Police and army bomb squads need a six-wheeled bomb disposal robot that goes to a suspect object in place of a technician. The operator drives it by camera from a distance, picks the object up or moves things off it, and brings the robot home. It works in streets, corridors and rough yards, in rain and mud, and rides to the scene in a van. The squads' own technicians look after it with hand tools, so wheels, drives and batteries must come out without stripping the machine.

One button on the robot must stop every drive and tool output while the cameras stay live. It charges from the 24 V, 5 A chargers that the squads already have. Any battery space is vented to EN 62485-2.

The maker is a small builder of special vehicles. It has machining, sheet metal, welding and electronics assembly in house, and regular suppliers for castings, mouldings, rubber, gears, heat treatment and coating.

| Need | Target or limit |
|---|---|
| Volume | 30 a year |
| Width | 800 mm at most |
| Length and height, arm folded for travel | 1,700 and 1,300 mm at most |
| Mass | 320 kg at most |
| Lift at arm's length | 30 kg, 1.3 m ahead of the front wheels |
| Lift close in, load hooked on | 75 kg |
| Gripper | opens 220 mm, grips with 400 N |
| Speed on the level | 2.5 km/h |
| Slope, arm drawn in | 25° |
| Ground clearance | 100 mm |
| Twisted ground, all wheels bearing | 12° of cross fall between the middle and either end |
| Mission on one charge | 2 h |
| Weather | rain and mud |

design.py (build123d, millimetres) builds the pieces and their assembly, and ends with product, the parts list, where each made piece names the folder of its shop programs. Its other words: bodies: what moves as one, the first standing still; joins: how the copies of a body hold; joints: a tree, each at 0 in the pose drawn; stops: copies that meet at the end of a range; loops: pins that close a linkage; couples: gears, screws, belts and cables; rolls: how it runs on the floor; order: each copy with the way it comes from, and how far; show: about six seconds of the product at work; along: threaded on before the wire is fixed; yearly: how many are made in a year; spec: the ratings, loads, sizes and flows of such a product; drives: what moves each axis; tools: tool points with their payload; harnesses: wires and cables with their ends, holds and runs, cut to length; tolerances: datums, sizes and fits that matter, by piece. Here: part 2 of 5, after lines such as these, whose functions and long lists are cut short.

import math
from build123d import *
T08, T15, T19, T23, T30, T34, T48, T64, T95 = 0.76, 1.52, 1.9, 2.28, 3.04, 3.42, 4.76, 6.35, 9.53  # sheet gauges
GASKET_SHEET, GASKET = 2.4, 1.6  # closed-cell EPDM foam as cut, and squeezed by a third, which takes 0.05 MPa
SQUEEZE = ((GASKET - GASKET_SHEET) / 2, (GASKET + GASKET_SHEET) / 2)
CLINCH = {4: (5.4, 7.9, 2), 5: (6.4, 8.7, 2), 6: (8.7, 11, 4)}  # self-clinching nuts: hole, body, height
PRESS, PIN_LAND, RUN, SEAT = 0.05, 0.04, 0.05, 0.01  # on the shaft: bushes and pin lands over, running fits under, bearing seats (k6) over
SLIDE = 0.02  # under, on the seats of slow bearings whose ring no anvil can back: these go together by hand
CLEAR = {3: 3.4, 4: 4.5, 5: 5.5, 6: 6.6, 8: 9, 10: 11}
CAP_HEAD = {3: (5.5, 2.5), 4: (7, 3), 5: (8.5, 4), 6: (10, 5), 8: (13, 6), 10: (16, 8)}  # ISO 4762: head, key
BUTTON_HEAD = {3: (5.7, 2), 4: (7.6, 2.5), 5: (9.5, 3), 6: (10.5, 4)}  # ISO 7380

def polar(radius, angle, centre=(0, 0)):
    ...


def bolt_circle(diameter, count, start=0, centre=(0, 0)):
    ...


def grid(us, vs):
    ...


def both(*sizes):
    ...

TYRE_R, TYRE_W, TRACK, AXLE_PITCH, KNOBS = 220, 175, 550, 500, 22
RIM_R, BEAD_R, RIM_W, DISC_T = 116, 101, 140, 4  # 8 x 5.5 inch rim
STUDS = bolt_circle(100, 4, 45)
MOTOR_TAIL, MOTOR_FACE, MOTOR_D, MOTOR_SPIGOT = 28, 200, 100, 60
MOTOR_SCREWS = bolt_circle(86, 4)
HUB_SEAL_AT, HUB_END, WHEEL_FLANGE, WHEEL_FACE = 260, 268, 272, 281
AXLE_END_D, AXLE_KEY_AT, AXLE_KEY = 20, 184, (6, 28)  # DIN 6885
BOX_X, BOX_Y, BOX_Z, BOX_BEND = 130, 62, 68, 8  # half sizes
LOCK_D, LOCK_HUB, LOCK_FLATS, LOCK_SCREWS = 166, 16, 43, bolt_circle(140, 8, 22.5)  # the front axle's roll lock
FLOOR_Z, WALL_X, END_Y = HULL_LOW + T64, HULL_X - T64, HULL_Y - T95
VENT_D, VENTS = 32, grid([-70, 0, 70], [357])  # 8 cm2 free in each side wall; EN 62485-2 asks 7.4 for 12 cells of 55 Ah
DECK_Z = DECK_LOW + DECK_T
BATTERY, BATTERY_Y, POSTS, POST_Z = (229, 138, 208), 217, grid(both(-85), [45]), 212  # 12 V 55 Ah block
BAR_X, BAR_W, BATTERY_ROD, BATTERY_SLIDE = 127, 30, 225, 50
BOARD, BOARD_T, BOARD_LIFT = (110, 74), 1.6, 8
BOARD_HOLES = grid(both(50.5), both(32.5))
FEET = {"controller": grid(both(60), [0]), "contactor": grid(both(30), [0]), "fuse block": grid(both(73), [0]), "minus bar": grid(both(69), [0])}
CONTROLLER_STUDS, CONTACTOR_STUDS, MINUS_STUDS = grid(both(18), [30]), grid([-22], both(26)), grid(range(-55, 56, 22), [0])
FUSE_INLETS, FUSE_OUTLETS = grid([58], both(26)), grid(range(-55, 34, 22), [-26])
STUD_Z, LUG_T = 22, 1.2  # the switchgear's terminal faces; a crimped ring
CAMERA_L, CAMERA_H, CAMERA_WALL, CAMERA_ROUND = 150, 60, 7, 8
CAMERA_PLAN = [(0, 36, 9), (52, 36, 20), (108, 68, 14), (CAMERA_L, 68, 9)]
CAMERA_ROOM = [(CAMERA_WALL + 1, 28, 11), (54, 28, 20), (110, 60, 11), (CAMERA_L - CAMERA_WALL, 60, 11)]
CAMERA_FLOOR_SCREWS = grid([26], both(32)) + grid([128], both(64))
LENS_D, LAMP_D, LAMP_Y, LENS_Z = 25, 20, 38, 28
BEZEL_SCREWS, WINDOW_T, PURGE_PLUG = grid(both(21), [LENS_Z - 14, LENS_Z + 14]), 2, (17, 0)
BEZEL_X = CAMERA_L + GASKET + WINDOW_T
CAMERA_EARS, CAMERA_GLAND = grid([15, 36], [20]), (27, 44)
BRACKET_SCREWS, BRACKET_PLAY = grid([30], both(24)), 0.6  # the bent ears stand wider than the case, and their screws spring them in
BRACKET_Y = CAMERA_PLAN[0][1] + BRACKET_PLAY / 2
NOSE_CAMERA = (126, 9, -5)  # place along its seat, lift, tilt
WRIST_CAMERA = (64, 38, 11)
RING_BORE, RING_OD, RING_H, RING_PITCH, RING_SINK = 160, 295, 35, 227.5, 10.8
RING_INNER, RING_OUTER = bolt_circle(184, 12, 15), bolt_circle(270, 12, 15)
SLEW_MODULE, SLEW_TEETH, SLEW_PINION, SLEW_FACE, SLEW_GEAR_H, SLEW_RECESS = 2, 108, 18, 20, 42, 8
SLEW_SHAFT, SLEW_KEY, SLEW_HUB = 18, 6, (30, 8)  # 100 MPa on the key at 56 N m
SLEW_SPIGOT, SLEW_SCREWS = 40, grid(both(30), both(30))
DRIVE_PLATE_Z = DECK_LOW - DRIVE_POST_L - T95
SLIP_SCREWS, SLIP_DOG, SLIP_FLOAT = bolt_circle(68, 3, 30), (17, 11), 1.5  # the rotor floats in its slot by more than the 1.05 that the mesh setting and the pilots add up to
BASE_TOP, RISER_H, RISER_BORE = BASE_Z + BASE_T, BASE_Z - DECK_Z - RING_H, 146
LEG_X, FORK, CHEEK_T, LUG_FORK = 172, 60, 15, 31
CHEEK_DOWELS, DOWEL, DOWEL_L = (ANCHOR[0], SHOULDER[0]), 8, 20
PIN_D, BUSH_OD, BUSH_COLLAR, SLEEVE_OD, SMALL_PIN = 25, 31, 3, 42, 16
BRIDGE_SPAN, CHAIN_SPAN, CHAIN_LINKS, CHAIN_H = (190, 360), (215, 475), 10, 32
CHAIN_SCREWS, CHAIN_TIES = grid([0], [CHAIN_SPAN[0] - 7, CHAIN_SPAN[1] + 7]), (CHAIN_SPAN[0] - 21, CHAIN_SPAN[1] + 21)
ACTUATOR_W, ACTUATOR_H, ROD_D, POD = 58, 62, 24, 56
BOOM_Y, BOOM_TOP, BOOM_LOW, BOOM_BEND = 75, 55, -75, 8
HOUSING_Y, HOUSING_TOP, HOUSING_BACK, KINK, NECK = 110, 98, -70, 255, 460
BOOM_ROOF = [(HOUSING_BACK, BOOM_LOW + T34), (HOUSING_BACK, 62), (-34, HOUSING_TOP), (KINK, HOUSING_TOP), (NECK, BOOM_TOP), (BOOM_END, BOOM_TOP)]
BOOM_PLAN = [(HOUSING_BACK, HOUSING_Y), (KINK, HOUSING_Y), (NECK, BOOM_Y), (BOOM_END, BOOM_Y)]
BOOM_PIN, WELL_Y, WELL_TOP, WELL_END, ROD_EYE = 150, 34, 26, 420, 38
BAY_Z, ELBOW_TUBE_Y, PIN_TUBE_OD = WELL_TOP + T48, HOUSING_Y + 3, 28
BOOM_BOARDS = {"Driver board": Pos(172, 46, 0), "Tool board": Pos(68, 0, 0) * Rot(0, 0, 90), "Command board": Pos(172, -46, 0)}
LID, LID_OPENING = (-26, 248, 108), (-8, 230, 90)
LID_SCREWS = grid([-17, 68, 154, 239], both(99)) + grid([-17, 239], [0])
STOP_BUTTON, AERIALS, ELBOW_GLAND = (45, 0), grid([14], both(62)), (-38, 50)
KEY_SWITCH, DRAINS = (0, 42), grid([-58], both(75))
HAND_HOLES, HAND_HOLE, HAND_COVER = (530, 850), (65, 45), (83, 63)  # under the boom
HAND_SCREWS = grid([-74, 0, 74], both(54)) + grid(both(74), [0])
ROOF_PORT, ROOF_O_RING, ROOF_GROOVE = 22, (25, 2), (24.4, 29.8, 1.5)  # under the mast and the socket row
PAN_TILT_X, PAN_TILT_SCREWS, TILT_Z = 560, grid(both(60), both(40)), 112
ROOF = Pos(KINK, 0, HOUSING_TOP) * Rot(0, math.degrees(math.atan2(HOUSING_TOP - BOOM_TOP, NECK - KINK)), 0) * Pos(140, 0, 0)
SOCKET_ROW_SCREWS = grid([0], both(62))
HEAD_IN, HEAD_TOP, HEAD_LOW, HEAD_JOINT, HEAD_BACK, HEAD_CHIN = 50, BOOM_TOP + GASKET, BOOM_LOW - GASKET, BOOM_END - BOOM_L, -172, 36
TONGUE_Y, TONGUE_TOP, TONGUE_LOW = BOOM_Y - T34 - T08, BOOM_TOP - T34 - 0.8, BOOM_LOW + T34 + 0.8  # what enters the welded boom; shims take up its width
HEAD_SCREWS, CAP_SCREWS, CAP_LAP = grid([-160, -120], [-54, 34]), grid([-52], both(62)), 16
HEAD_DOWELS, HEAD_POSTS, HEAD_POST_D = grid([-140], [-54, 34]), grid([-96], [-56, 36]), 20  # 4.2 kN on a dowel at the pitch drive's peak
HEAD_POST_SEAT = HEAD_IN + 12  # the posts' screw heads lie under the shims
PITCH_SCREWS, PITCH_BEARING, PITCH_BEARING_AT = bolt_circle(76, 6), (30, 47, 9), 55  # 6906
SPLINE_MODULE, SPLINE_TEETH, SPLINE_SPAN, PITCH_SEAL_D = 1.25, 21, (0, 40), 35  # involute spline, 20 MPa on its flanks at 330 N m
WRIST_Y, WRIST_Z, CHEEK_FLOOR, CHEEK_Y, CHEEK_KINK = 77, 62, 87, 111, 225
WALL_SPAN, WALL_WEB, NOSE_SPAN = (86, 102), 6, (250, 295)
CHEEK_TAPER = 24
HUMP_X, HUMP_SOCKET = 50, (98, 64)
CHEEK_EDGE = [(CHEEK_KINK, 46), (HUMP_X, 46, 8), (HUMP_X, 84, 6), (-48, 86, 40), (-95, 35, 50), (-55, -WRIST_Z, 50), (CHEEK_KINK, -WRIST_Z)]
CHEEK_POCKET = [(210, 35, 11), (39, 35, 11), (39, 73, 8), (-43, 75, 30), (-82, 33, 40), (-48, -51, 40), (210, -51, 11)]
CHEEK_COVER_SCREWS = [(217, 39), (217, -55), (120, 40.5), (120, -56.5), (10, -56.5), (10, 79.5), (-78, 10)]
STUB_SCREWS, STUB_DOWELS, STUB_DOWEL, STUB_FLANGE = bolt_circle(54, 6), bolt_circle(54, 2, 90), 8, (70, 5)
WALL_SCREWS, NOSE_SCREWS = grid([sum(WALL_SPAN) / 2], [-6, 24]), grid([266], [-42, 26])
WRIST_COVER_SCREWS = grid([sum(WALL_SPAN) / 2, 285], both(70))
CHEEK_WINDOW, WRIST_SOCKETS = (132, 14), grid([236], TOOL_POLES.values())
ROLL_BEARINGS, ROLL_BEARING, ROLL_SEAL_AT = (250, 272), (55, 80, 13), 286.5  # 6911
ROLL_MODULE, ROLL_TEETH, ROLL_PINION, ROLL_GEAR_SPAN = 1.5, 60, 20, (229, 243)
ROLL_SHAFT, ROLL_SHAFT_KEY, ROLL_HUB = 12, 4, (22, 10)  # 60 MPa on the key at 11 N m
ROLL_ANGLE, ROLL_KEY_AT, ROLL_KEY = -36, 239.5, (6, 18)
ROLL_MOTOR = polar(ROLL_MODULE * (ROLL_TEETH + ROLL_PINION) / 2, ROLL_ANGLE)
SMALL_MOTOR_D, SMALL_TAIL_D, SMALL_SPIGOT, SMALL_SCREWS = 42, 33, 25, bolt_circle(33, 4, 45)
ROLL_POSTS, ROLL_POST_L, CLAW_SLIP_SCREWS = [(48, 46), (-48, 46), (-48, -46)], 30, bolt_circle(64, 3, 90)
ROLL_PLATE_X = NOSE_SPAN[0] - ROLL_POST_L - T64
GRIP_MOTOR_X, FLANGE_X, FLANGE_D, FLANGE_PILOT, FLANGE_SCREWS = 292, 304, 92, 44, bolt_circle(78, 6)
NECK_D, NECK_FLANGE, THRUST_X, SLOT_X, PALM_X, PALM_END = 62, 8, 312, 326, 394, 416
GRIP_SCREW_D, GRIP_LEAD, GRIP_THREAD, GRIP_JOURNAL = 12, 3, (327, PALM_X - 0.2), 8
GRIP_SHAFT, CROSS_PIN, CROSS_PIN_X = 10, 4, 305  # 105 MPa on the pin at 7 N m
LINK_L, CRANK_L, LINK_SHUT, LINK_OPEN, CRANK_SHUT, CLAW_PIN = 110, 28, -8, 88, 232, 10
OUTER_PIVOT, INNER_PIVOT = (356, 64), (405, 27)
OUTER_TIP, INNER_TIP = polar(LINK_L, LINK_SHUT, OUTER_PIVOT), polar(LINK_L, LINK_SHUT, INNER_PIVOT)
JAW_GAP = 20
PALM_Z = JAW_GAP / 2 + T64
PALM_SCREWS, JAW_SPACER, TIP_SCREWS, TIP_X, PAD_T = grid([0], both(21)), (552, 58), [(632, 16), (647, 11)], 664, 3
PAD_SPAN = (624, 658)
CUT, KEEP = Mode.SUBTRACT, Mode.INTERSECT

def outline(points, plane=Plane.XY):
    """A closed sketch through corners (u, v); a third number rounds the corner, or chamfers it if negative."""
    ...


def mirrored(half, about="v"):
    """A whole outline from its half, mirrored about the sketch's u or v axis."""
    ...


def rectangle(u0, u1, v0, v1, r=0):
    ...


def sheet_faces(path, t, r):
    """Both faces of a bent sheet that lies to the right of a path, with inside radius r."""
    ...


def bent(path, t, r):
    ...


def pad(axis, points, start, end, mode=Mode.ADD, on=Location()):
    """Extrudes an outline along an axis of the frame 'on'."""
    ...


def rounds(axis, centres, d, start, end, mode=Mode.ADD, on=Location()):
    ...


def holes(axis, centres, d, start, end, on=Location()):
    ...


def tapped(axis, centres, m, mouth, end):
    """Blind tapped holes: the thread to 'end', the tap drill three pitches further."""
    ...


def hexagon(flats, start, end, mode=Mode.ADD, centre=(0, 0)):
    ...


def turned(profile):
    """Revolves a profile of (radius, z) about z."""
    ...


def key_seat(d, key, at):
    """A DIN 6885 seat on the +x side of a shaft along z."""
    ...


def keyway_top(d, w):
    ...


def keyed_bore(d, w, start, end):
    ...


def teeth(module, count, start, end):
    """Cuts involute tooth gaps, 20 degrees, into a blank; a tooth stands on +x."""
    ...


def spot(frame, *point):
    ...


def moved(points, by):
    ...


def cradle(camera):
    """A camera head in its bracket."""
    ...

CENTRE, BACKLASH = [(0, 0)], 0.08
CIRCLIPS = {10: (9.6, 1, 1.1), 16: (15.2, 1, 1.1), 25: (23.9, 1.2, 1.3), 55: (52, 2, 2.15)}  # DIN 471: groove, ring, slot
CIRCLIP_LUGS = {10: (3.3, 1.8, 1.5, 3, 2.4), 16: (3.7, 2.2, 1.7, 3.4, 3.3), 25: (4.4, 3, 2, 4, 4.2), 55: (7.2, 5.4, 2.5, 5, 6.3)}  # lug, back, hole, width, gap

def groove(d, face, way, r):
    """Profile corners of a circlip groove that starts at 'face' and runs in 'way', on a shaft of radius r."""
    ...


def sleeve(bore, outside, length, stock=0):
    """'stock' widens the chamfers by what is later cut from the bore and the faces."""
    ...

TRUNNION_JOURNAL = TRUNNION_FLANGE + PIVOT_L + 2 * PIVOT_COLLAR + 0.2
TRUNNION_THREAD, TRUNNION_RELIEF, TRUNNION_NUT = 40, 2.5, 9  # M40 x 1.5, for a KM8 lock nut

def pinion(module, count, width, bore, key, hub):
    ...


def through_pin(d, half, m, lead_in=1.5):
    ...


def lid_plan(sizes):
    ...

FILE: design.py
def make_boom_top():
    with BuildPart() as top:
        pad("y", bent(BOOM_ROOF, T34, BOOM_BEND), *both(HOUSING_Y))
        pad("z", mirrored(BOOM_PLAN, "u"), BOOM_LOW, HOUSING_TOP, KEEP)
        pad("z", lid_plan(LID_OPENING), HOUSING_TOP - T34, HOUSING_TOP, CUT)
        holes("z", LID_SCREWS, CLINCH[4][0], HOUSING_TOP - T34, HOUSING_TOP)
        holes("z", moved(PAN_TILT_SCREWS, (PAN_TILT_X, 0)), CLINCH[5][0], BOOM_TOP - T34, BOOM_TOP)
        holes("z", [(PAN_TILT_X, 0)], ROOF_PORT, BOOM_TOP - T34, BOOM_TOP)
        holes("z", SOCKET_ROW_SCREWS, CLINCH[4][0], -T34 - 1, 1, ROOF)
        holes("z", CENTRE, ROOF_PORT, -T34 - 1, 1, ROOF)
        holes("x", [KEY_SWITCH], 16.2, HOUSING_BACK, HOUSING_BACK + T34)
    return top.part


def make_boom_floor():
    with BuildPart() as floor:
        pad("z", mirrored(BOOM_PLAN, "u"), BOOM_LOW, BOOM_LOW + T34)
        pad("z", rectangle(0, WELL_END - 10, *both(WELL_Y), 4), BOOM_LOW, BOOM_LOW + T34, CUT)  # the actuator's way in
        holes("z", DRAINS, 5, BOOM_LOW, BOOM_LOW + T34)
        for x in HAND_HOLES:
            pad("z", rectangle(*both(*HAND_HOLE), 20), BOOM_LOW, BOOM_LOW + T34, CUT, Pos(x, 0, 0))
            holes("z", moved(HAND_SCREWS, (x, 0)), CLINCH[4][0], BOOM_LOW, BOOM_LOW + T34)
    return floor.part


def hand_cover(span, window):
    with BuildPart() as cover:
        pad("z", rectangle(*both(*HAND_COVER), 9), *span)
        if window:
            pad("z", rectangle(*both(*HAND_HOLE), 20), *span, CUT)
        holes("z", HAND_SCREWS, CLEAR[4], *span)
    return cover.part


def make_boom_cover():
    return hand_cover((0, T23), False)


def make_boom_cover_gasket():
    return hand_cover(SQUEEZE, True)


WELL_ROOF = [(WELL_END, BOOM_LOW + T34), (KINK + 10, WELL_TOP), (HOUSING_BACK + T34, WELL_TOP)]


def make_boom_web():
    with BuildPart() as web:
        pad("y", sheet_faces(WELL_ROOF, T48, BOOM_BEND)[0] + [(HOUSING_BACK + T34, BOOM_LOW + T34)], *both(T64 / 2))
        holes("y", CENTRE, SLEEVE_OD + 0.3, -T64, T64)
        holes("y", [(BOOM_PIN, 0)], PIN_TUBE_OD + 0.3, -T64, T64)
    return web.part


def make_boom_shelf():
    inside, tongue = HOUSING_Y - T34, WELL_Y + T64
    with BuildPart() as shelf:
        pad("y", bent(WELL_ROOF, T48, BOOM_BEND), *both(inside))
        pad("z", mirrored([(HOUSING_BACK, inside), (KINK - 10, inside), (KINK - 10, tongue, 4), (NECK, tongue)], "u"), BOOM_LOW, HOUSING_TOP, KEEP)
        for board in BOOM_BOARDS.values():
            holes("z", BOARD_HOLES, 3, WELL_TOP, BAY_Z, board)
    return shelf.part


def make_elbow_tube():
    seat, end = BUSH_OD / 2, ELBOW_TUBE_Y
    with BuildPart() as tube:
        turned(mirrored([(15, end - 24), (seat, end - 24), (seat, end, -0.6), (SLEEVE_OD / 2, end, -0.6)], "u"))
    return tube.part


PIN_TUBE_L = ELBOW_TUBE_Y - ROD_EYE / 2 - 0.5


def make_pin_tube():
    return sleeve(SMALL_PIN, PIN_TUBE_OD, PIN_TUBE_L)


def make_boom_lid():
    with BuildPart() as lid:
        pad("z", lid_plan(LID), 0, T23)
        holes("z", LID_SCREWS, CLEAR[4], 0, T23)
        holes("z", [STOP_BUTTON], 22.3, 0, T23)  # IEC 60947-5-1
        holes("z", AERIALS, 10.3, 0, T23)
    return lid.part


def make_boom_lid_gasket():
    with BuildPart() as gasket:
        pad("z", lid_plan(LID), *SQUEEZE)
        pad("z", lid_plan(LID_OPENING), *SQUEEZE, CUT)
        holes("z", LID_SCREWS, CLEAR[4], *SQUEEZE)
    return gasket.part


def head_plate(side):
    inner, outer, relief = side * HEAD_IN, side * BOOM_Y, HEAD_JOINT - 11
    with BuildPart() as plate:
        pad("y", [(HEAD_BACK, TONGUE_LOW, -3), (relief, TONGUE_LOW), (relief, TONGUE_LOW + 6, 5), (HEAD_JOINT, TONGUE_LOW + 6, 5), (HEAD_JOINT, HEAD_LOW),
                  (HEAD_TOP, HEAD_LOW, HEAD_CHIN), (HEAD_TOP, HEAD_TOP, HEAD_TOP),
                  (HEAD_JOINT, HEAD_TOP), (HEAD_JOINT, TONGUE_TOP - 6, 5), (relief, TONGUE_TOP - 6, 5), (relief, TONGUE_TOP), (HEAD_BACK, TONGUE_TOP, -3)], inner, outer)
        pad("y", rectangle(HEAD_BACK, HEAD_JOINT, HEAD_LOW, HEAD_TOP), side * TONGUE_Y, outer, CUT)  # the shoulder closes the boom's end
        holes("y", CENTRE, PITCH_BEARING[1], side * (PITCH_BEARING_AT - 0.4 * (side < 0)), outer)  # the right bearing has end float
        chamfer([e for e in plate.edges().filter_by(GeomType.CIRCLE) if e.is_closed and abs(e.arc_center.Y - outer) < 0.01], 0.6)
        holes("y", CENTRE, 42, inner, outer)
        pad("y", rectangle(-156, -86, -38, 18, 12), inner, outer, CUT)  # lightening, inside the boom
        holes("y", HEAD_DOWELS, DOWEL, inner, outer)
        holes("y", HEAD_POSTS, CLEAR[8], inner, outer)
        holes("y", HEAD_POSTS, HEAD_POST_D, inner, side * (HEAD_IN + 3))
        holes("y", HEAD_POSTS, 13.5, side * HEAD_POST_SEAT, outer)
        holes("y", HEAD_SCREWS, 6, inner, outer)
        if side > 0:
            holes("y", PITCH_SCREWS, CLEAR[8], inner, outer)
            holes("y", PITCH_SCREWS, 13.5, HEAD_IN + 14, outer)
        for edge, way in ((HEAD_TOP, -1), (HEAD_LOW, 1)):
            tapped("z", [p for p in CAP_SCREWS if p[1] * side > 0], 4, edge, edge + way * 10)
    return plate.part


def make_left_head_plate():
    return head_plate(1)


def make_right_head_plate():
    return head_plate(-1)


def make_head_post():  # its ends sit in both plates, and line their bearings up
    return through_pin(HEAD_POST_D, HEAD_IN + 3, 8, 0.6)


def make_head_shim():  # chosen to the welded boom's width
    with BuildPart() as shim:
        pad("y", rectangle(HEAD_BACK + 3, HEAD_JOINT - 0.5, TONGUE_LOW, TONGUE_TOP, 3), *both(T08 / 2))
        holes("y", HEAD_SCREWS + HEAD_DOWELS, DOWEL + 1, *both(T08))
    return shim.part


def make_head_gasket():  # under the cap's laps over roof and floor
    with BuildPart() as strip:
        pad("z", rectangle(HEAD_JOINT - CAP_LAP, HEAD_JOINT, *both(BOOM_Y)), 0, GASKET_SHEET)
    return strip.part


def make_head_cap():
    back, top, low = HEAD_JOINT - CAP_LAP, HEAD_TOP + T15, HEAD_LOW - T15
    with BuildPart() as cap:
        pad("y", [(back, HEAD_LOW), (HEAD_TOP, HEAD_LOW, HEAD_CHIN), (HEAD_TOP, HEAD_TOP, HEAD_TOP), (back, HEAD_TOP),
                  (back, top), (top, top, top), (top, low, HEAD_CHIN + T15), (back, low)], *both(BOOM_Y))
        holes("z", CAP_SCREWS, CLEAR[4], low, top)
    return cap.part


# ======== wrist
def pitch_stub(inner_end):
    seat, land = (PITCH_BEARING[0] - SLIDE) / 2, (PITCH_SEAL_D - 0.02) / 2
    shoulder, face = PITCH_BEARING_AT + PITCH_BEARING[2], CHEEK_FLOOR + STUB_FLANGE[1]
    turned([*inner_end[1:], (seat, HEAD_IN + 3, -0.8), (seat, shoulder), (land, shoulder, -0.8), (land, CHEEK_FLOOR), (STUB_FLANGE[0] / 2, CHEEK_FLOOR),
            (STUB_FLANGE[0] / 2, face, -0.5), (inner_end[0][0], face, inner_end[0][1])])
    holes("z", STUB_SCREWS, CLEAR[6], CHEEK_FLOOR, face)


def make_pitch_shaft():
    tip, neck, (start, end) = SPLINE_MODULE * (SPLINE_TEETH + 2) / 2, 11.5, SPLINE_SPAN
    with BuildPart() as shaft:
        pitch_stub([(0, 0), (0, start), (tip, start, -1), (tip, end), (neck, end), (neck, HEAD_IN + 3)])
        teeth(SPLINE_MODULE, SPLINE_TEETH, *SPLINE_SPAN)
        holes("z", STUB_DOWELS, STUB_DOWEL, CHEEK_FLOOR, CHEEK_FLOOR + STUB_FLANGE[1])
    return shaft.part


def make_pitch_trunnion():
    with BuildPart() as trunnion:
        pitch_stub([(11, -3), (11, HEAD_IN + 3, -1.5)])
    return trunnion.part


def wrist_cheek(side):
    inner, floor, outer, nose = side * WRIST_Y, side * CHEEK_FLOOR, side * CHEEK_Y, NOSE_SPAN[1]
    with BuildPart() as cheek:
        pad("y", [(nose, CHEEK_EDGE[0][1], 3), *CHEEK_EDGE[1:-1], (nose, -WRIST_Z, 3)], inner, outer)
        pad("z", [(CHEEK_KINK, outer), polar(90, -side * CHEEK_TAPER, (CHEEK_KINK, outer)), (nose + 12, outer)], *both(2 * WRIST_Z), CUT)
        pad("y", CHEEK_POCKET, floor, outer, CUT)
        holes("y", CENTRE, PITCH_SEAL_D, inner, floor)
        chamfer([e for e in cheek.edges().filter_by(GeomType.CIRCLE) if e.is_closed and abs(e.arc_center.Y - floor) < 0.01], 0.6)
        holes("y", STUB_SCREWS, 6, inner, floor)
        if side > 0:
            holes("y", STUB_DOWELS, STUB_DOWEL, inner, floor)
        holes("y", [CHEEK_WINDOW], 24, inner, floor)
        holes("y", WALL_SCREWS + NOSE_SCREWS, CLEAR[8], inner, outer)
        holes("y", NOSE_SCREWS, 15, side * (WRIST_Y + 6), outer)
        holes("y", WRIST_SOCKETS, 12, inner, outer)
        holes("y", WRIST_SOCKETS, 20, side * (CHEEK_Y - 12), outer)
        tapped("y", CHEEK_COVER_SCREWS, 4, outer, side * (CHEEK_Y - 10))
        holes("x", [(side * HUMP_SOCKET[0], HUMP_SOCKET[1])], 12, HUMP_X - 16, HUMP_X)
    return cheek.part


def make_left_wrist_cheek():
    return wrist_cheek(1)


def make_right_wrist_cheek():
    return wrist_cheek(-1)


def make_cheek_cover():
    with BuildPart() as cover:
        pad("y", CHEEK_EDGE, *both(T19 / 2))
        holes("y", CHEEK_COVER_SCREWS, CLEAR[4], -T19, T19)
    return cover.part


def make_cheek_gasket():
    with BuildPart() as gasket:
        pad("y", CHEEK_EDGE, *both(GASKET_SHEET / 2))
        pad("y", CHEEK_POCKET, *both(GASKET_SHEET), CUT)
        holes("y", CHEEK_COVER_SCREWS, CLEAR[4], *both(GASKET_SHEET))
    return gasket.part


def wrist_block(span, screws):
    pad("x", rectangle(*both(WRIST_Y), *both(WRIST_Z - T23)), *span)
    for side in (1, -1):
        tapped("y", screws, 8, side * WRIST_Y, side * (WRIST_Y - 18))
        tapped("z", [p for p in WRIST_COVER_SCREWS if span[0] < p[0] < span[1]], 4, side * (WRIST_Z - T23), side * (WRIST_Z - T23 - 10))


def make_wrist_wall():
    with BuildPart() as wall:
        wrist_block(WALL_SPAN, WALL_SCREWS)
        tapped("z", moved(BRACKET_SCREWS, (WRIST_CAMERA[0], 0)), 5, WRIST_Z - T23, WRIST_Z - T23 - 10)
        pad("x", rectangle(*both(44), *both(42), 12), WALL_SPAN[0] + WALL_WEB, WALL_SPAN[1], CUT)  # lightening
        holes("x", [ROLL_MOTOR], SMALL_TAIL_D + 3, WALL_SPAN[0] + WALL_WEB, WALL_SPAN[1])  # room for the roll motor's brake
    return wall.part


def make_wrist_nose():
    with BuildPart() as nose:
        wrist_block(NOSE_SPAN, NOSE_SCREWS)
        holes("x", CENTRE, ROLL_BEARING[1] - 6, *NOSE_SPAN)
        holes("x", CENTRE, ROLL_BEARING[1] - SEAT, NOSE_SPAN[0], ROLL_BEARINGS[0] + ROLL_BEARING[2])
        holes("x", CENTRE, ROLL_BEARING[1] - SEAT, ROLL_BEARINGS[1], NOSE_SPAN[1])
        mouths = nose.edges().filter_by(GeomType.CIRCLE).group_by(SortBy.RADIUS)[-1].sort_by(Axis.X)
        chamfer([mouths[0], mouths[-1]], 0.5)
        tapped("x", ROLL_POSTS, 6, NOSE_SPAN[0], NOSE_SPAN[0] + 12)
    return nose.part


def wrist_cover(camera):
    with BuildPart() as cover:
        pad("z", rectangle(WALL_SPAN[0] - 26 * camera, NOSE_SPAN[1], *both(WRIST_Y - 0.3), 2), 0, T23)
        holes("z", WRIST_COVER_SCREWS, CLEAR[4], 0, T23)
        if camera:
            holes("z", moved(BRACKET_SCREWS, (WRIST_CAMERA[0], 0)), CLEAR[5], 0, T23)
    return cover.part


def make_wrist_top():
    return wrist_cover(True)


def make_wrist_bottom():
    return wrist_cover(False)


def make_roll_motor_plate():
    with BuildPart() as plate:
        pad("z", [(-58, -58, 8), (73, -58, 8), (73, -16, 8), (56, -8, 8), (56, 56, 8), (-58, 56, 8)], 0, T64)
        holes("z", CENTRE, SMALL_MOTOR_D + 8, 0, T64)
        holes("z", [ROLL_MOTOR], SMALL_SPIGOT, 0, T64)
        holes("z", moved(SMALL_SCREWS, ROLL_MOTOR), CLEAR[4], 0, T64)
        holes("z", CLAW_SLIP_SCREWS, CLEAR[3], 0, T64)
        holes("z", ROLL_POSTS, CLEAR[6], 0, T64)
    return plate.part


def make_roll_spindle():
    seat, bore, shoulder, tail = (ROLL_BEARING[0] + SEAT) / 2, SMALL_MOTOR_D / 2 + 0.5, ROLL_BEARINGS[1] + ROLL_BEARING[2], ROLL_GEAR_SPAN[0] - 6
    with BuildPart() as spindle:
        turned([(bore, tail, -0.6), (seat, tail, -0.8), *groove(55, ROLL_GEAR_SPAN[0], -1, seat), (seat, shoulder), (30, shoulder, -0.8), (30, FLANGE_X - 7),
                (FLANGE_D / 2, FLANGE_X - 7), (FLANGE_D / 2, FLANGE_X, -0.4), (FLANGE_PILOT / 2, FLANGE_X, -0.5), (FLANGE_PILOT / 2, GRIP_MOTOR_X + 5),
                (SMALL_SPIGOT / 2, GRIP_MOTOR_X + 5), (SMALL_SPIGOT / 2, GRIP_MOTOR_X, -0.4), (bore, GRIP_MOTOR_X)])
        key_seat(ROLL_BEARING[0], ROLL_KEY, ROLL_KEY_AT)
        holes("z", FLANGE_SCREWS, 5, FLANGE_X - 7, FLANGE_X)
        holes("z", SMALL_SCREWS, CLEAR[4], GRIP_MOTOR_X, FLANGE_X)
    return spindle.part


def make_roll_gear():
    bore, tip = ROLL_BEARING[0] + 0.1, ROLL_MODULE * (ROLL_TEETH + 2) / 2
    with BuildPart() as gear:
        turned([(bore / 2, ROLL_GEAR_SPAN[0], -0.3), (tip, ROLL_GEAR_SPAN[0]), (tip, ROLL_GEAR_SPAN[1]), (32.5, ROLL_GEAR_SPAN[1], 1), (32.5, ROLL_BEARINGS[0], -0.4), (bore / 2, ROLL_BEARINGS[0], -0.5)])
        teeth(ROLL_MODULE, ROLL_TEETH, *ROLL_GEAR_SPAN)
        keyed_bore(bore, ROLL_KEY[0], ROLL_GEAR_SPAN[0], ROLL_BEARINGS[0])
    return gear.part


def make_roll_pinion():
    return pinion(ROLL_MODULE, ROLL_PINION, ROLL_GEAR_SPAN[1] - ROLL_GEAR_SPAN[0], ROLL_SHAFT, ROLL_SHAFT_KEY, ROLL_HUB)


# ======== claw
def make_claw_neck():
    pilot, r = (FLANGE_PILOT - RUN) / 2, NECK_D / 2
    with BuildPart() as neck:
        turned([(13.2, FLANGE_X - 2, -0.5), (pilot, FLANGE_X - 2, -0.5), (pilot, FLANGE_X), (FLANGE_D / 2, FLANGE_X), (FLANGE_D / 2, FLANGE_X + NECK_FLANGE, -1.5),
                (r, FLANGE_X + NECK_FLANGE, 2), (r, PALM_X, -3), (6.75, PALM_X), (6.75, THRUST_X + THRUST_H), (THRUST_OD / 2, THRUST_X + THRUST_H), (THRUST_OD / 2, THRUST_X + 5), (13.2, THRUST_X + 4)])
        pad("x", rectangle(*both(JAW_GAP / 2 + 0.1), SLOT_X, PALM_X), -r, r, CUT)  # guides the crosshead
        holes("z", FLANGE_SCREWS, CLEAR[5], FLANGE_X, FLANGE_X + NECK_FLANGE)
        tapped("z", PALM_SCREWS, 6, PALM_X, PALM_X - 15)
    return neck.part


def make_grip_screw():  # Tr 12 x 3
    r, (start, end), journal = GRIP_SCREW_D / 2, GRIP_THREAD, (GRIP_JOURNAL - RUN) / 2
    with BuildPart() as screw:
        turned([(0, THRUST_X - 2), (GRIP_SHAFT / 2, THRUST_X - 2), (GRIP_SHAFT / 2, THRUST_X - 12), (10, THRUST_X - 12, -0.5), (10, THRUST_X), (r - SLIDE / 2, THRUST_X), (r - SLIDE / 2, start - 6),
                (4.2, start - 6), (4.2, start), (r, start), (r, end, -1.5), (journal, end), (journal, PALM_X + 12, -0.6), (0, PALM_X + 12)])
        holes("x", [(0, CROSS_PIN_X)], CROSS_PIN, -10, 10)
    return screw.part


def make_grip_ring():  # takes the screw's thrust on opening
    return ring(GRIP_SHAFT + 0.5, 20, GRIP_MOTOR_X + 2.5, THRUST_X - 12.1)


def make_crosshead():
    slot = CLAW_PIN / 2 + 0.03
    with BuildPart() as crosshead:
        pad("z", mirrored([(-11, 52, 2), (-slot, 52, -0.6), (-slot, 30.6, 4.8), (slot, 30.6, 4.8), (slot, 52, -0.6), (14, 52, 5)], "u"), *both(JAW_GAP / 2))
        holes("x", CENTRE, GRIP_SCREW_D, -11, 14)
    return crosshead.part


def make_claw_palm():
    back, wide = OUTER_PIVOT[0] - 10, OUTER_PIVOT[1] + 10
    with BuildPart() as palm:
        pad("z", mirrored([(PALM_X, 55.5, 7.5), (back, 55.5, 8), (back, wide, 10), (PALM_X + 8, wide, 14), (PALM_END, 40, 10)], "u"), *both(PALM_Z))
        pad("z", rectangle(PALM_X, PALM_END, *both(14)), *both(28))
        holes("z", [(x, side * y) for x, y in (OUTER_PIVOT, INNER_PIVOT) for side in (1, -1)], CLAW_PIN, *both(PALM_Z))
        holes("x", PALM_SCREWS, CLEAR[6], PALM_X, PALM_END)
        holes("x", CENTRE, 12, PALM_X, PALM_END)
    return palm.part


def claw_link(cranked):
    eyes = [(0, 0), (LINK_L, 0)] + [polar(CRANK_L, CRANK_SHUT - LINK_SHUT)] * cranked
    with BuildPart() as link:
        with BuildSketch():
            SlotCenterPoint((LINK_L / 2, 0), eyes[1], 24 if cranked else 20)
            if cranked:
                SlotCenterPoint(Vector(eyes[2]) / 2, eyes[2], 18)
            with Locations(*eyes):
                Circle(CLAW_PIN / 2, mode=CUT)
        extrude(amount=T64 / 2, both=True)
    return link.part


def make_outer_link():
    return claw_link(True)


def make_inner_link():
    return claw_link(False)


def make_jaw_plate():
    with BuildPart() as jaw:
        pad("z", [(440, 54, 10), (570, 90, 120), (TIP_X, 12, 5), (TIP_X, 1), (620, 1, 2), (584, 48, 45), (534, 38, 18), (526, 1, 3), (503, 1, 8)], *both(T64 / 2))
        holes("z", [OUTER_TIP, INNER_TIP], CLAW_PIN, -T64, T64)
        holes("z", [JAW_SPACER, *TIP_SCREWS], CLEAR[5], -T64, T64)
    return jaw.part


def make_jaw_tip():
    with BuildPart() as tip:
        pad("z", [(PAD_SPAN[0], PAD_T), (PAD_SPAN[1], PAD_T), (PAD_SPAN[1], 15, 3), (641, 27, 5), (PAD_SPAN[0], 27, 5)], *both(JAW_GAP / 2))
        holes("z", TIP_SCREWS, 5, -JAW_GAP, JAW_GAP)
    return tip.part


def make_jaw_pad():
    with BuildPart() as rubber:
        pad("y", rectangle(*PAD_SPAN, *both(JAW_GAP / 2 - 0.5), 2), 0, PAD_T)
    return rubber.part

# ======== camera heads
def make_camera_case():
    with BuildPart() as case:
        pad("z", mirrored(CAMERA_PLAN, "u"), 0, CAMERA_H)
        fillet(case.edges().group_by(Axis.Z)[-1], CAMERA_ROUND)
        pad("z", mirrored(CAMERA_ROOM, "u"), 0, CAMERA_H - 6, CUT)
        tapped("z", CAMERA_FLOOR_SCREWS, 3, 0, 8)
        for centres, d in (([(0, LENS_Z)], LENS_D), (grid(both(LAMP_Y), [LENS_Z]), LAMP_D), (BEZEL_SCREWS, CLEAR[3])):
            holes("x", centres, d, CAMERA_L - CAMERA_WALL, CAMERA_L)
        holes("y", [CAMERA_GLAND], 12, 0, CAMERA_PLAN[0][1])
        holes("z", [PURGE_PLUG], 5, CAMERA_H - 6, CAMERA_H)
        holes("y", CAMERA_EARS, 5, *both(CAMERA_PLAN[0][1]))
    return case.part


def make_camera_floor():
    with BuildPart() as floor:
        pad("z", mirrored(CAMERA_PLAN, "u"), -T15, 0)
        holes("z", CAMERA_FLOOR_SCREWS, CLEAR[3], -T15, 0)
    return floor.part


def camera_front(start, t, lens=None, lamp=None):
    """A layer of the camera's front, with the openings for lens and lamps if it has any."""
    with BuildPart() as layer:
        pad("x", rectangle(*both(61), 1, CAMERA_H - 5, 22), start, start + t)
        holes("x", BEZEL_SCREWS, CLEAR[3], start, start + t)
        if lens:
            holes("x", [(0, LENS_Z)], lens, start, start + t)
            holes("x", grid(both(LAMP_Y), [LENS_Z]), lamp, start, start + t)
    return layer.part


def make_camera_gasket():  # also keeps the lamps' light from the lens
    return camera_front(CAMERA_L + SQUEEZE[0], GASKET_SHEET, LENS_D, LAMP_D)


def make_camera_window():
    return camera_front(CAMERA_L + GASKET, WINDOW_T)


def make_camera_bezel():
    return camera_front(BEZEL_X, T48, LENS_D + 11, LAMP_D + 4)


def camera_bracket(camera):
    ears = [spot(cradle(camera), x, 0, z) for x, z in CAMERA_EARS]
    half, top = BRACKET_Y, max(ear.Z for ear in ears) + 10
    with BuildPart() as bracket:
        pad("x", bent([(-half, top), (-half, T30), (half, T30), (half, top)], T30, 4), 0, 54)
        pad("y", [(0, 0), (54, 0), (54, 9), (ears[1].X + 6, 18), (ears[1].X + 6, top, 6), (0, top, 6)], *both(2 * half), KEEP)
        holes("y", [(ear.X, ear.Z) for ear in ears], CLEAR[5], *both(2 * half))
        holes("z", BRACKET_SCREWS, CLEAR[5], 0, T30)
    return bracket.part


def make_hull_camera_bracket():
    return camera_bracket(NOSE_CAMERA)


def make_wrist_camera_bracket():
    return camera_bracket(WRIST_CAMERA)


# ======== circuit boards
def bare_board():
    with BuildPart() as board:
        pad("z", rectangle(*both(BOARD[0] / 2), *both(BOARD[1] / 2)), 0, BOARD_T)
        holes("z", BOARD_HOLES, 3.2, 0, BOARD_T)
    return board.part


def make_driver_board():
    return bare_board()


def make_power_board():
    return bare_board()


def make_tool_board():
    return bare_board()


def make_command_board():
    return bare_board()


# ======== standard parts
def make_cap_screw(m, length):
    with BuildPart() as screw:
        turned([(0, -length), (m / 2, -length), (m / 2, 0), (CAP_HEAD[m][0] / 2, 0), (CAP_HEAD[m][0] / 2, m), (0, m)])
        hexagon(CAP_HEAD[m][1], m / 2, m, CUT)
    return screw.part


def make_button_screw(m, length):
    r, high = BUTTON_HEAD[m][0] / 2, 0.55 * m
    with BuildPart() as screw:
        turned([(0, -length), (m / 2, -length), (m / 2, 0), (r, 0), (r, 0.2 * high), (0.8 * r, 0.65 * high), (0.46 * r, high), (0, high)])
        hexagon(BUTTON_HEAD[m][1], 0.4 * high, high, CUT)
    return screw.part


def make_set_screw(m, length):
    with BuildPart() as screw:
        turned([(0, -length), (m / 2, -length, -0.5), (m / 2, 0), (0, 0)])
        hexagon(m / 2, -length / 2, 0, CUT)
    return screw.part


def make_thumb_screw():
    with BuildPart() as screw:
        turned([(0, -14), (2.5, -14), (2.5, 0), (5, 0), (5, 3), (10, 3), (10, 12, 2), (0, 12)])
        holes("z", bolt_circle(22, 8), 4, 3, 12)
    return screw.part


def make_sunk_screw(m, length):
    with BuildPart() as screw:
        turned([(0, -length), (m / 2, -length), (m / 2, -0.62 * m), (1.12 * m, 0), (0, 0)])
        hexagon(0.625 * m, -0.4 * m, 0, CUT)
    return screw.part


def ring(bore, outside, start, end):
    with BuildPart() as part:
        rounds("z", CENTRE, outside, start, end)
        holes("z", CENTRE, bore, start, end)
    return part.part


def make_o_ring(bore, cord):
    with BuildPart() as seal:
        Torus((bore + cord) / 2, cord / 2)
    return seal.part


def make_clinch_nut(m):
    shank, body, high = CLINCH[m]
    with BuildPart() as nut:
        turned([(m / 2, -0.9), (shank / 2, -0.9), (shank / 2, 0), (body / 2, 0), (body / 2, high), (m / 2, high)])
    return nut.part


def make_dowel(d, length):
    with BuildPart() as pin:
        turned([(0, 0), (d / 2, 0, -d / 10), (d / 2, length, -d / 10), (0, length)])
    return pin.part


def make_weld_stud():
    with BuildPart() as stud:
        turned([(0, 0), (3.25, 0), (3.25, 0.8), (2.5, 0.8), (2.5, 12), (0, 12)])
    return stud.part


def make_battery_rod():
    with BuildPart() as rod:
        rounds("z", CENTRE, 6, -BATTERY_ROD, 0)
    return rod.part


def make_insert_nut(m, flats, metal, high):
    with BuildPart() as nut:
        hexagon(flats, 0, metal)
        turned([(0, metal), (0.47 * flats, metal), (0.4 * flats, high), (0, high)])
        holes("z", CENTRE, m, 0, high)
    return nut.part


def make_circlip(d):
    inner, (lug, back, hole, wide, gap) = CIRCLIPS[d][0] / 2, CIRCLIP_LUGS[d]
    eyes = both((gap + wide) / 2)
    with BuildPart() as clip:
        with BuildSketch() as flat:
            with Locations((0, 0.2 * back)):
                Circle(inner + 0.8 * back)
            with Locations(*grid(eyes, [-0.6 * inner])):
                Rectangle(wide, inner + lug, align=(Align.CENTER, Align.MAX))
            Circle(inner + lug, mode=KEEP)
            Circle(inner, mode=CUT)
            Rectangle(gap, inner + 2 * lug, align=(Align.CENTER, Align.MAX), mode=CUT)
            fillet(flat.vertices(), 0.15 * back)
            with Locations(*grid(eyes, [-math.sqrt((inner + lug - hole) ** 2 - eyes[0] ** 2)])):
                Circle(hole / 2, mode=CUT)
        extrude(amount=CIRCLIPS[d][1])
    return clip.part


THRUST_OD, THRUST_H, THRUST_RACE, THRUST_BALL = 26, 9, 9.5, 4.762  # 51101


def make_thrust_ring(bore, outside):
    with BuildPart() as washer:
        turned([(bore / 2, 0, 0.3), (outside / 2, 0, 0.3), *grid([outside / 2, bore / 2], [(THRUST_H - 0.55 * THRUST_BALL) / 2])])
        with Locations((0, 0, THRUST_H / 2 + 0.02 * THRUST_BALL - 0.02)):
            Torus(THRUST_RACE, 0.52 * THRUST_BALL, mode=CUT)
    return washer.part


def make_thrust_bearing_balls():
    with BuildPart() as balls:
        turned(rectangle(*(THRUST_RACE + r for r in both(0.58 * THRUST_BALL)), *both(0.175 * THRUST_BALL)))
        with PolarLocations(THRUST_RACE, 11):
            Sphere(THRUST_BALL / 2)
    return balls.part


def race(bearing):
    return bearing[0] + 0.32 * (bearing[1] - bearing[0])


def make_inner_ring(bearing):
    return ring(bearing[0], race(bearing), 0, bearing[2])


def make_outer_ring(bearing):
    return ring(race(bearing) + 0.1, bearing[1], 0, bearing[2])


def make_seal(shaft, outside, width):
    with BuildPart() as seal:
        turned([(shaft / 2, 1), (shaft / 2 + 2, 1), (shaft / 2 + 2.5, width - 2), (outside / 2 - 1.5, width - 2), (outside / 2 - 1.5, 0), (outside / 2, 0),
                (outside / 2, width), (shaft / 2 + 1, width), (shaft / 2, 2)])
    return seal.part


def make_key(key):
    with BuildPart() as bar:
        with BuildSketch(Plane.YZ):
            SlotOverall(key[1], key[0], rotation=90)
        extrude(amount=key[0])
    return bar.part


def make_standoff(m, length, flats, stud):
    with BuildPart() as post:
        hexagon(flats, 0, length)
        holes("z", CENTRE, m, max(length - 2.3 * m, 1) if stud else 0, length)
        if stud:
            rounds("z", CENTRE, m, -stud, 0)
    return post.part


def make_thin_nut(m, flats, high):
    with BuildPart() as nut:
        hexagon(flats, 0, high)
        holes("z", CENTRE, m, 0, high)
    return nut.part


def make_lock_nut():
    with BuildPart() as nut:
        turned([(TRUNNION_THREAD / 2, 0), (29, 0), (29, TRUNNION_NUT, -2), (TRUNNION_THREAD / 2, TRUNNION_NUT)])
        with PolarLocations(29, 4):
            Box(5, 6, 22, mode=CUT)
    return nut.part


def make_gland(m, cable):
    with BuildPart() as gland:
        turned([(m / 2 - 2, -8), (m / 2, -8), (m / 2, 5), (m / 2 + 1, 5), (m / 2 + 1, 17, 3), (cable / 2, 17), (cable / 2, 9), (m / 2 - 2, 6)])
        hexagon(m + 3, 0, 3.5)
        holes("z", CENTRE, m - 4, 0, 3.5)
    return gland.part


def make_vent():
    r = VENT_D / 2
    with BuildPart() as vent:
        turned([(r - 2, -11), (r, -11), (r, 0), (r + 4, 0), (r + 4, 5, -1.5), (0, 5), (0, 3), (r - 2, 3)])
        holes("z", CENTRE + bolt_circle(19, 6), 7, 3, 5)
    return vent.part


def make_tie_mount():
    with BuildPart() as mount:
        pad("z", rectangle(*both(9.5), *both(9.5)), 0, 1.5)
        pad("z", rectangle(*both(5), *both(3)), 1.5, 5)
        pad("z", rectangle(*both(2.5), *both(3)), 1.5, 3.3, CUT)
    return mount.part


# ======== bought units
def make_tyre():
    half, bead = TYRE_W / 2, RIM_W / 2
    rows = [(0, [(204, -13), (TYRE_R, -12), (TYRE_R, 12), (204, 13)])]
    for side in (1, -1):
        rows += [(shift, [(r, side * z) for r, z in knob]) for shift, knob in (
            (0.5, [(203, 17), (TYRE_R - 0.5, 18), (TYRE_R - 4, 41), (200, 42)]),
            (0, [(199, 45), (TYRE_R - 6, 47), (TYRE_R - 16, 68), (189, 62)]),
            (0.5, [(187, 65), (TYRE_R - 20, 72), (TYRE_R - 35, half - 3), (168, half), (166, half - 8)]))]
    with BuildPart() as tyre:
        outside = mirrored([(BEAD_R, bead), (RIM_R + 1, bead), (148, half + 3, 55), (198, half - 10, 40), (210, 22, 120)], "u")
        inside = mirrored([(BEAD_R, bead - 9), (RIM_R + 3, bead - 6), (149, half - 4, 50), (191, half - 16, 34), (202, 22, 110)], "u")
        turned(outside + inside[::-1])
        knobs = [revolve(outline(knob, Plane.XZ.rotated((0, 0, (shift - 0.27) * 360 / KNOBS))), Axis.Z, 0.54 * 360 / KNOBS, mode=Mode.PRIVATE) for shift, knob in rows]
        with PolarLocations(0, KNOBS, 90):
            add(knobs)
    return tyre.part


def make_rim():
    bead, disc = RIM_W / 2, WHEEL_FACE - TRACK / 2
    with BuildPart() as rim:
        turned([(28.1, disc), (86, disc), (86, -30), (98, -44), (98, -bead - 3, 5), (RIM_R, -bead - 3), (RIM_R, -bead), (BEAD_R, -bead), (BEAD_R, -42), (89, -28),
                (89, 30), (BEAD_R, 44), (BEAD_R, bead), (RIM_R, bead), (RIM_R, bead + 3, 2), (98, bead + 3, 6), (98, 46, 5), (86, 32, 5), (86, disc + DISC_T, 8), (28.1, disc + DISC_T)])
        holes("z", STUDS, CLEAR[10], disc, disc + DISC_T)
        rounds("z", [(0, 78)], 8, disc + DISC_T, disc + 34)  # valve
    return rim.part


def make_wheel_stud():
    with BuildPart() as stud:
        rounds("z", CENTRE, 15, -3, 0)
        rounds("z", CENTRE, 10, 0, 27)
    return stud.part


def make_wheel_nut():
    with BuildPart() as nut:
        rounds("z", CENTRE, 21.8, 0, 2)
        hexagon(15, 2, 10)
        holes("z", CENTRE, 10, 0, 10)
    return nut.part


def make_wheel_gearmotor():  # brake, motor and three planetary stages
    r = MOTOR_D / 2
    with BuildPart() as case:
        turned([(0, MOTOR_TAIL), (38, MOTOR_TAIL, -2), (38, 52), (r, 52, -3), (r, 120), (r - 5, 120), (r - 5, 126), (r - 1, 126), (r - 1, MOTOR_FACE, -1),
                (MOTOR_SPIGOT / 2 - 0.02, MOTOR_FACE), (MOTOR_SPIGOT / 2 - 0.02, MOTOR_FACE + 3), (18.05, MOTOR_FACE + 3), (18.05, 163.2), (24.05, 163.2), (24.05, 160), (0, 160)])
        holes("z", MOTOR_SCREWS, 6, MOTOR_FACE - 15, MOTOR_FACE)
    return case.part


def make_wheel_output():
    with BuildPart() as output:
        rounds("z", CENTRE, 36, 160.1, MOTOR_FACE + 2)
        rounds("z", CENTRE, 48, 160.1, 163.1)
        keyed_bore(AXLE_END_D, AXLE_KEY[0], 163.1, MOTOR_FACE + 2)
    return output.part


LOCK_FACE, LOCK_DISC = AXLE_PITCH - BOX_Y - END_Y, (140, 10)  # along the trunnion


def make_axle_lock():  # magnet, springs and toothed armature round the pivot sleeve
    r, room, near, far = LOCK_D / 2, LOCK_DISC[0] / 2 + 0.1, TRUNNION_JOURNAL - 0.3, TRUNNION_JOURNAL + LOCK_DISC[1] + 0.3
    with BuildPart() as case:
        turned([(44, LOCK_FACE, -1), (r, LOCK_FACE, -1), (r, far + 4, -2), (31, far + 4), (31, far), (room, far), (room, near), (44, near)])
        holes("z", LOCK_SCREWS, 6, LOCK_FACE, LOCK_FACE + 12)
    return case.part


def make_axle_lock_hub():
    with BuildPart() as hub:
        rounds("z", CENTRE, LOCK_DISC[0], TRUNNION_JOURNAL, TRUNNION_JOURNAL + LOCK_DISC[1])
        rounds("z", CENTRE, 60, TRUNNION_JOURNAL, TRUNNION_JOURNAL + LOCK_HUB)
        hexagon(LOCK_FLATS + RUN, TRUNNION_JOURNAL, TRUNNION_JOURNAL + LOCK_HUB, CUT)
    return hub.part


def make_battery():
    with BuildPart() as battery:
        pad("y", [(-BATTERY[0] / 2, 0), (BATTERY[0] / 2, 0), (BATTERY[0] / 2, BATTERY[2], 3), (-BATTERY[0] / 2, BATTERY[2], 3)], *both(BATTERY[1] / 2))
        for x in both(47):  # sunk carrying handles
            pad("z", rectangle(x - 25, x + 25, *both(50), 5), BATTERY[2] - 26, BATTERY[2], CUT)
            pad("z", rectangle(x - 6, x + 6, *both(50)), BATTERY[2] - 7, BATTERY[2])
        rounds("z", POSTS, 16, BATTERY[2], POST_Z)
        rounds("z", POSTS, 6, POST_Z, POST_Z + 12)
    return battery.part


CONTROLLER_PLUGS, CONTROLLER_H, FUSE_TAP = [*grid([-36, 0, 36], [-24]), (0, 4), (-36, 4)], 40, (40, 0)


def terminal_studs(centres, face):
    rounds("z", centres, 14, face - 6, face)
    rounds("z", centres, 6, face, face + 12)


def make_post_fuse():  # sits on the battery's plus post
    with BuildPart() as fuse:
        pad("z", rectangle(-8, 50, -9, 9, 3), 0, 2)
        pad("z", rectangle(14, 50, -9, 9, 3), -4, 0)
        pad("z", rectangle(14, 28, -9, 9, 3), 2, 10)
        rounds("z", [FUSE_TAP], 6, 2, 14)
        holes("z", CENTRE, 6.4, 0, 2)
    return fuse.part


def make_traction_controller():
    with BuildPart() as controller:
        pad("z", rectangle(*both(66), *both(40), 4), 0, 4)
        pad("x", [(-40, 4), (40, 4), (40, STUD_Z - 6), (16, STUD_Z - 6), (16, CONTROLLER_H, 3), (-40, CONTROLLER_H, 3)], *both(53))
        terminal_studs(CONTROLLER_STUDS, STUD_Z)
        holes("z", FEET["controller"], 7, 0, 4)
    return controller.part


def make_contactor():
    with BuildPart() as contactor:
        pad("z", rectangle(*both(37), *both(12), 5), 0, 4)
        pad("z", rectangle(-23, 14, *both(34), 4), 0, STUD_Z - 6)
        rounds("z", [(2, 0)], 40, 0, 62)
        terminal_studs(CONTACTOR_STUDS, STUD_Z)
        holes("z", FEET["contactor"], 7, 0, 4)
    return contactor.part


def make_fuse_block():
    with BuildPart() as block:
        pad("z", rectangle(*both(79), *both(10), 4), 0, 4)
        pad("z", rectangle(*both(66), *both(35), 4), 0, STUD_Z - 6)
        for x, _ in FUSE_OUTLETS:
            pad("z", rectangle(x - 6, x + 6, -10, 20, 1), STUD_Z - 6, STUD_Z + 2)
        terminal_studs(FUSE_INLETS + FUSE_OUTLETS, STUD_Z)
        holes("z", FEET["fuse block"], 7, 0, 4)
    return block.part


def make_minus_bar():
    with BuildPart() as bar:
        pad("z", rectangle(*both(75), *both(11), 4), 0, 4)
        pad("z", rectangle(*both(63), *both(11), 2), 4, STUD_Z - 6)
        terminal_studs(MINUS_STUDS, STUD_Z)
        holes("z", FEET["minus bar"], 7, 0, 4)
    return bar.part


ISOLATOR_STUDS, ISOLATOR_DEEP = grid(both(13), [0]), 36


def make_isolator():
    with BuildPart() as switch:
        rounds("z", CENTRE, 44, 4 - ISOLATOR_DEEP, 0)
        rounds("z", CENTRE, 22, 0, 16)
        pad("z", rectangle(*both(3), *both(10), 2), 16, 42)
        rounds("z", ISOLATOR_STUDS, 14, -ISOLATOR_DEEP, 4 - ISOLATOR_DEEP)
        rounds("z", ISOLATOR_STUDS, 6, -ISOLATOR_DEEP - 12, -ISOLATOR_DEEP)
    return switch.part


def make_panel_socket(m, deep):
    with BuildPart() as socket:
        turned([(0, -deep), (m / 2, -deep), (m / 2, 0), (m / 2 + 3, 0), (m / 2 + 3, 4), (m / 2 + 1.5, 4), (m / 2 + 1.5, 16, -1), (m / 2 - 1, 16), (m / 2 - 1, 6), (0, 6)])
    return socket.part


PLUG_L = 58


def make_camera_plug():
    with BuildPart() as plug:
        turned([(0, 6.5), (5, 6.5), (5, 16), (9, 16), (9, 28), (8, 28), (8, 46), (4.5, PLUG_L), (0, PLUG_L)])
    return plug.part


def make_slewing_outer_ring():
    p, h, c = RING_PITCH / 2 + 0.25, 10, RING_H / 2
    with BuildPart() as outer:
        turned([(p, 0), (RING_OD / 2, 0, -1.7), (RING_OD / 2, RING_H, -1.7), (p, RING_H), (p, c + h), (p + h, c), (p, c - h)])
        holes("z", RING_OUTER, CLEAR[10], 0, RING_H)
        holes("z", RING_OUTER, 17.5, RING_H - RING_SINK, RING_H)
    return outer.part


def make_slewing_inner_ring():
    p, h, c = RING_PITCH / 2, 10, RING_H / 2
    with BuildPart() as inner:
        turned([(RING_BORE / 2, 0, -1.7), (p - 0.25, 0), (p - 0.25, c - h), (p, c - h), (p + h, c), (p, c + h), (p - 0.25, c + h), (p - 0.25, RING_H), (RING_BORE / 2, RING_H, -1.7)])
        holes("z", RING_INNER, 10, 0, RING_H)
    return inner.part


SLEW_WORM, SLEW_TAIL = (-36, -32), -200


def make_turret_gearmotor():  # worm box, planetary stage, motor and brake
    with BuildPart() as case:
        pad("z", rectangle(*both(42), -62, 42, 12), -64, 0)
        rounds("z", CENTRE, SLEW_SPIGOT, 0, 4)
        rounds("x", [SLEW_WORM], 54, -85, -30)
        rounds("x", [SLEW_WORM], 62, SLEW_TAIL + 22, -85)
        rounds("x", [SLEW_WORM], 52, SLEW_TAIL, SLEW_TAIL + 22)
        holes("z", CENTRE, 22.1, -20, 4)
        holes("z", SLEW_SCREWS, 6, -13, 0)
    return case.part


def keyed_output(d, key, collar, seat, width, m):
    """A gearmotor's output shaft with its key, a shoulder at 'seat' and a tapped end."""
    with BuildPart() as shaft:
        rounds("z", CENTRE, collar, -19.9, seat)
        rounds("z", CENTRE, d - 0.02, seat, seat + width - 0.3)
        pad("z", rectangle(0, keyway_top(d, key) - 0.3, *both(key / 2 - 0.01)), seat + 1, seat + width - 2)
        holes("z", CENTRE, m, seat + width - 14, seat + width)
    return shaft.part


SLEW_SEAT = DECK_Z - SLEW_GEAR_H - 2 - DRIVE_PLATE_Z


def make_turret_output():
    return keyed_output(SLEW_SHAFT, SLEW_KEY, 22, SLEW_SEAT - SLEW_HUB[1], SLEW_FACE + SLEW_HUB[1], 6)


SLIP_Z, SLIP_INLET = DRIVE_PLATE_Z + T95, (0, 8, -12)


def make_slip_ring_stator():
    with BuildPart() as stator:
        turned([(0, 0), (39, 0), (39, 4), (27, 4), (27, 92), (15.05, 92), (15.05, 80.1), (20.05, 80.1), (20.05, 70), (0, 70)])
        pad("z", rectangle(*both(9), SLIP_INLET[1] - 5, SLIP_INLET[1] + 5, 2), SLIP_INLET[2], 0)
        holes("z", SLIP_SCREWS, CLEAR[4], 0, 4)
    return stator.part


def make_slip_ring_rotor():
    with BuildPart() as rotor:
        rounds("z", CENTRE, 40, 70.1, 80)
        rounds("z", CENTRE, 30, 80, 104)
        pad("z", rectangle(*both(*SLIP_DOG), 7), 104, BASE_TOP - SLIP_Z)
    return rotor.part


def actuator_housing(length, eye):
    w, h = ACTUATOR_W / 2, ACTUATOR_H / 2
    with BuildPart() as housing:
        pad("z", mirrored([(w, -h, 7), (w, -3), (w - 2, -2), (w - 2, 2), (w, 3), (w, h, 7)]), 44, length - 8)
        pad("z", rectangle(*both(w - 1), *both(h - 1), 7), 30, length)
        rounds("z", CENTRE, 34, length, length + 8)  # wiper
        rounds("x", CENTRE, 38, *both(eye / 2))
        pad("x", rectangle(*both(15), 0, 30), *both(eye / 2 - 1))
        holes("x", CENTRE, SMALL_PIN, *both(eye))
        holes("z", CENTRE, ROD_D + 0.1, 50, length + 8)
        for side in (1, -1):
            holes("y", [(0, 62)], 12, side * (h - 2), side * h)  # grease plugs
    return housing.part


def make_shoulder_actuator():
    return actuator_housing(362, FORK - 1)


def make_boom_actuator():
    return actuator_housing(400, LUG_FORK - 1)


POD_SPAN = (58, 215)


def make_actuator_motor():
    with BuildPart() as motor:
        pad("z", [(ACTUATOR_W / 2, -24), (POD + 26, -24, 20), (POD + 26, 24, 20), (ACTUATOR_W / 2, 24)], POD_SPAN[0], 100)
        rounds("z", [(POD, 0)], 50, 100, POD_SPAN[1])
    return motor.part


def actuator_rod(length):
    with BuildPart() as rod:
        turned([(0, -length), (ROD_D / 2, -length), (ROD_D / 2, -52), (8, -52), (8, -12), (0, -12)])
        hexagon(24, -52, -42)
        rounds("x", CENTRE, 34, *both(ROD_EYE / 2))
        holes("x", CENTRE, SMALL_PIN, *both(ROD_EYE))
    return rod.part


def make_shoulder_rod():
    return actuator_rod(430)


def make_boom_rod():
    return actuator_rod(485)


def make_cable_chain():  # z = 0 lies on the leg; both ends are fixed there, so its links are one rigid piece
    start, end = CHAIN_SPAN
    step = (end - start) / CHAIN_LINKS
    with BuildPart() as chain:
        crest = [p for k in range(CHAIN_LINKS) for p in ((start + k * step + 1, CHAIN_H - 9), (start + k * step + 6, CHAIN_H), (start + (k + 1) * step - 6, CHAIN_H), (start + (k + 1) * step - 1, CHAIN_H - 9))]
        pad("x", [(start + 1, 0), *crest, (end - 1, 0)], *both(18))
        pad("y", rectangle(*both(14), 3, CHAIN_H - 3), start, end, CUT)
        holes("x", [(start + (k + 0.5) * step, CHAIN_H / 2 + 2) for k in range(CHAIN_LINKS)], 9, -18, 18)
        pad("z", rectangle(*both(14), start - 28, end + 28, 3), 0, 3)  # end brackets with their tie combs
        for y in CHAIN_TIES:
            pad("z", rectangle(*both(3), y - 5, y + 5), 3, 10)
            pad("z", rectangle(*both(3), y - 3, y + 3), 3, 8, CUT)
        holes("z", CHAIN_SCREWS, CLEAR[3], 0, 3)
    return chain.part


PITCH_MOTOR, PITCH_TAIL = (16, -10), -240


def make_pitch_gearmotor():  # size 32 strain wave gear, bevel and spur input stage, motor and brake
    with BuildPart() as case:
        rounds("y", CENTRE, 110, -14, HEAD_IN)
        rounds("y", CENTRE, 41.95, HEAD_IN, HEAD_IN + 2)
        pad("y", rectangle(-112, -30, PITCH_MOTOR[1] - 29, PITCH_MOTOR[1] + 29, 6), -14, HEAD_IN - 4)
        rounds("x", [PITCH_MOTOR], 54, PITCH_TAIL + 26, -112)
        rounds("x", [PITCH_MOTOR], 46, PITCH_TAIL, PITCH_TAIL + 26)
        holes("y", CENTRE, 36.1, -11, HEAD_IN + 2)
        holes("y", CENTRE, 48.1, -11, -7.8)
        holes("y", PITCH_SCREWS, 8, HEAD_IN - 13, HEAD_IN)
    return case.part


def make_pitch_output():
    module = 1.01 * SPLINE_MODULE  # a sliding fit
    with BuildPart() as spline:
        rounds("z", CENTRE, module * (SPLINE_TEETH + 2), -2, HEAD_IN + 2)
        teeth(module, SPLINE_TEETH, -2, HEAD_IN + 2)
    with BuildPart() as output:
        rounds("z", CENTRE, 36, -10.9, HEAD_IN + 2)
        rounds("z", CENTRE, 48, -10.9, -7.9)
        add(spline.part, mode=CUT)
        holes("z", CENTRE, 24.5, -2, HEAD_IN + 2)
    return output.part


ROLL_MOTOR_L, GRIP_MOTOR_L = 120, 138


def small_gearmotor(length, tail_l, collar):  # its tail is the brake or the sensor
    r, tail = SMALL_MOTOR_D / 2, SMALL_TAIL_D / 2
    with BuildPart() as case:
        turned([(0, -length), (tail, -length, -1), (tail, tail_l - length), (r, tail_l - length, -1), (r, -53), (r - 1, -52), (r, -51), (r, 0, -0.6),
                (SMALL_SPIGOT / 2 - 0.02, 0), (SMALL_SPIGOT / 2 - 0.02, 2.5), (collar / 2 + 0.05, 2.5), (collar / 2 + 0.05, -20), (0, -20)])
        holes("z", SMALL_SCREWS, 4, -9, 0)
    return case.part


def make_roll_gearmotor():
    return small_gearmotor(ROLL_MOTOR_L, 18, 16)


def make_roll_output():
    return keyed_output(ROLL_SHAFT, ROLL_SHAFT_KEY, 16, ROLL_GEAR_SPAN[0] - ROLL_HUB[1] - ROLL_PLATE_X, ROLL_GEAR_SPAN[1] - ROLL_GEAR_SPAN[0] + ROLL_HUB[1], 4)


def make_grip_gearmotor():
    return small_gearmotor(GRIP_MOTOR_L, 10, GRIP_SHAFT)
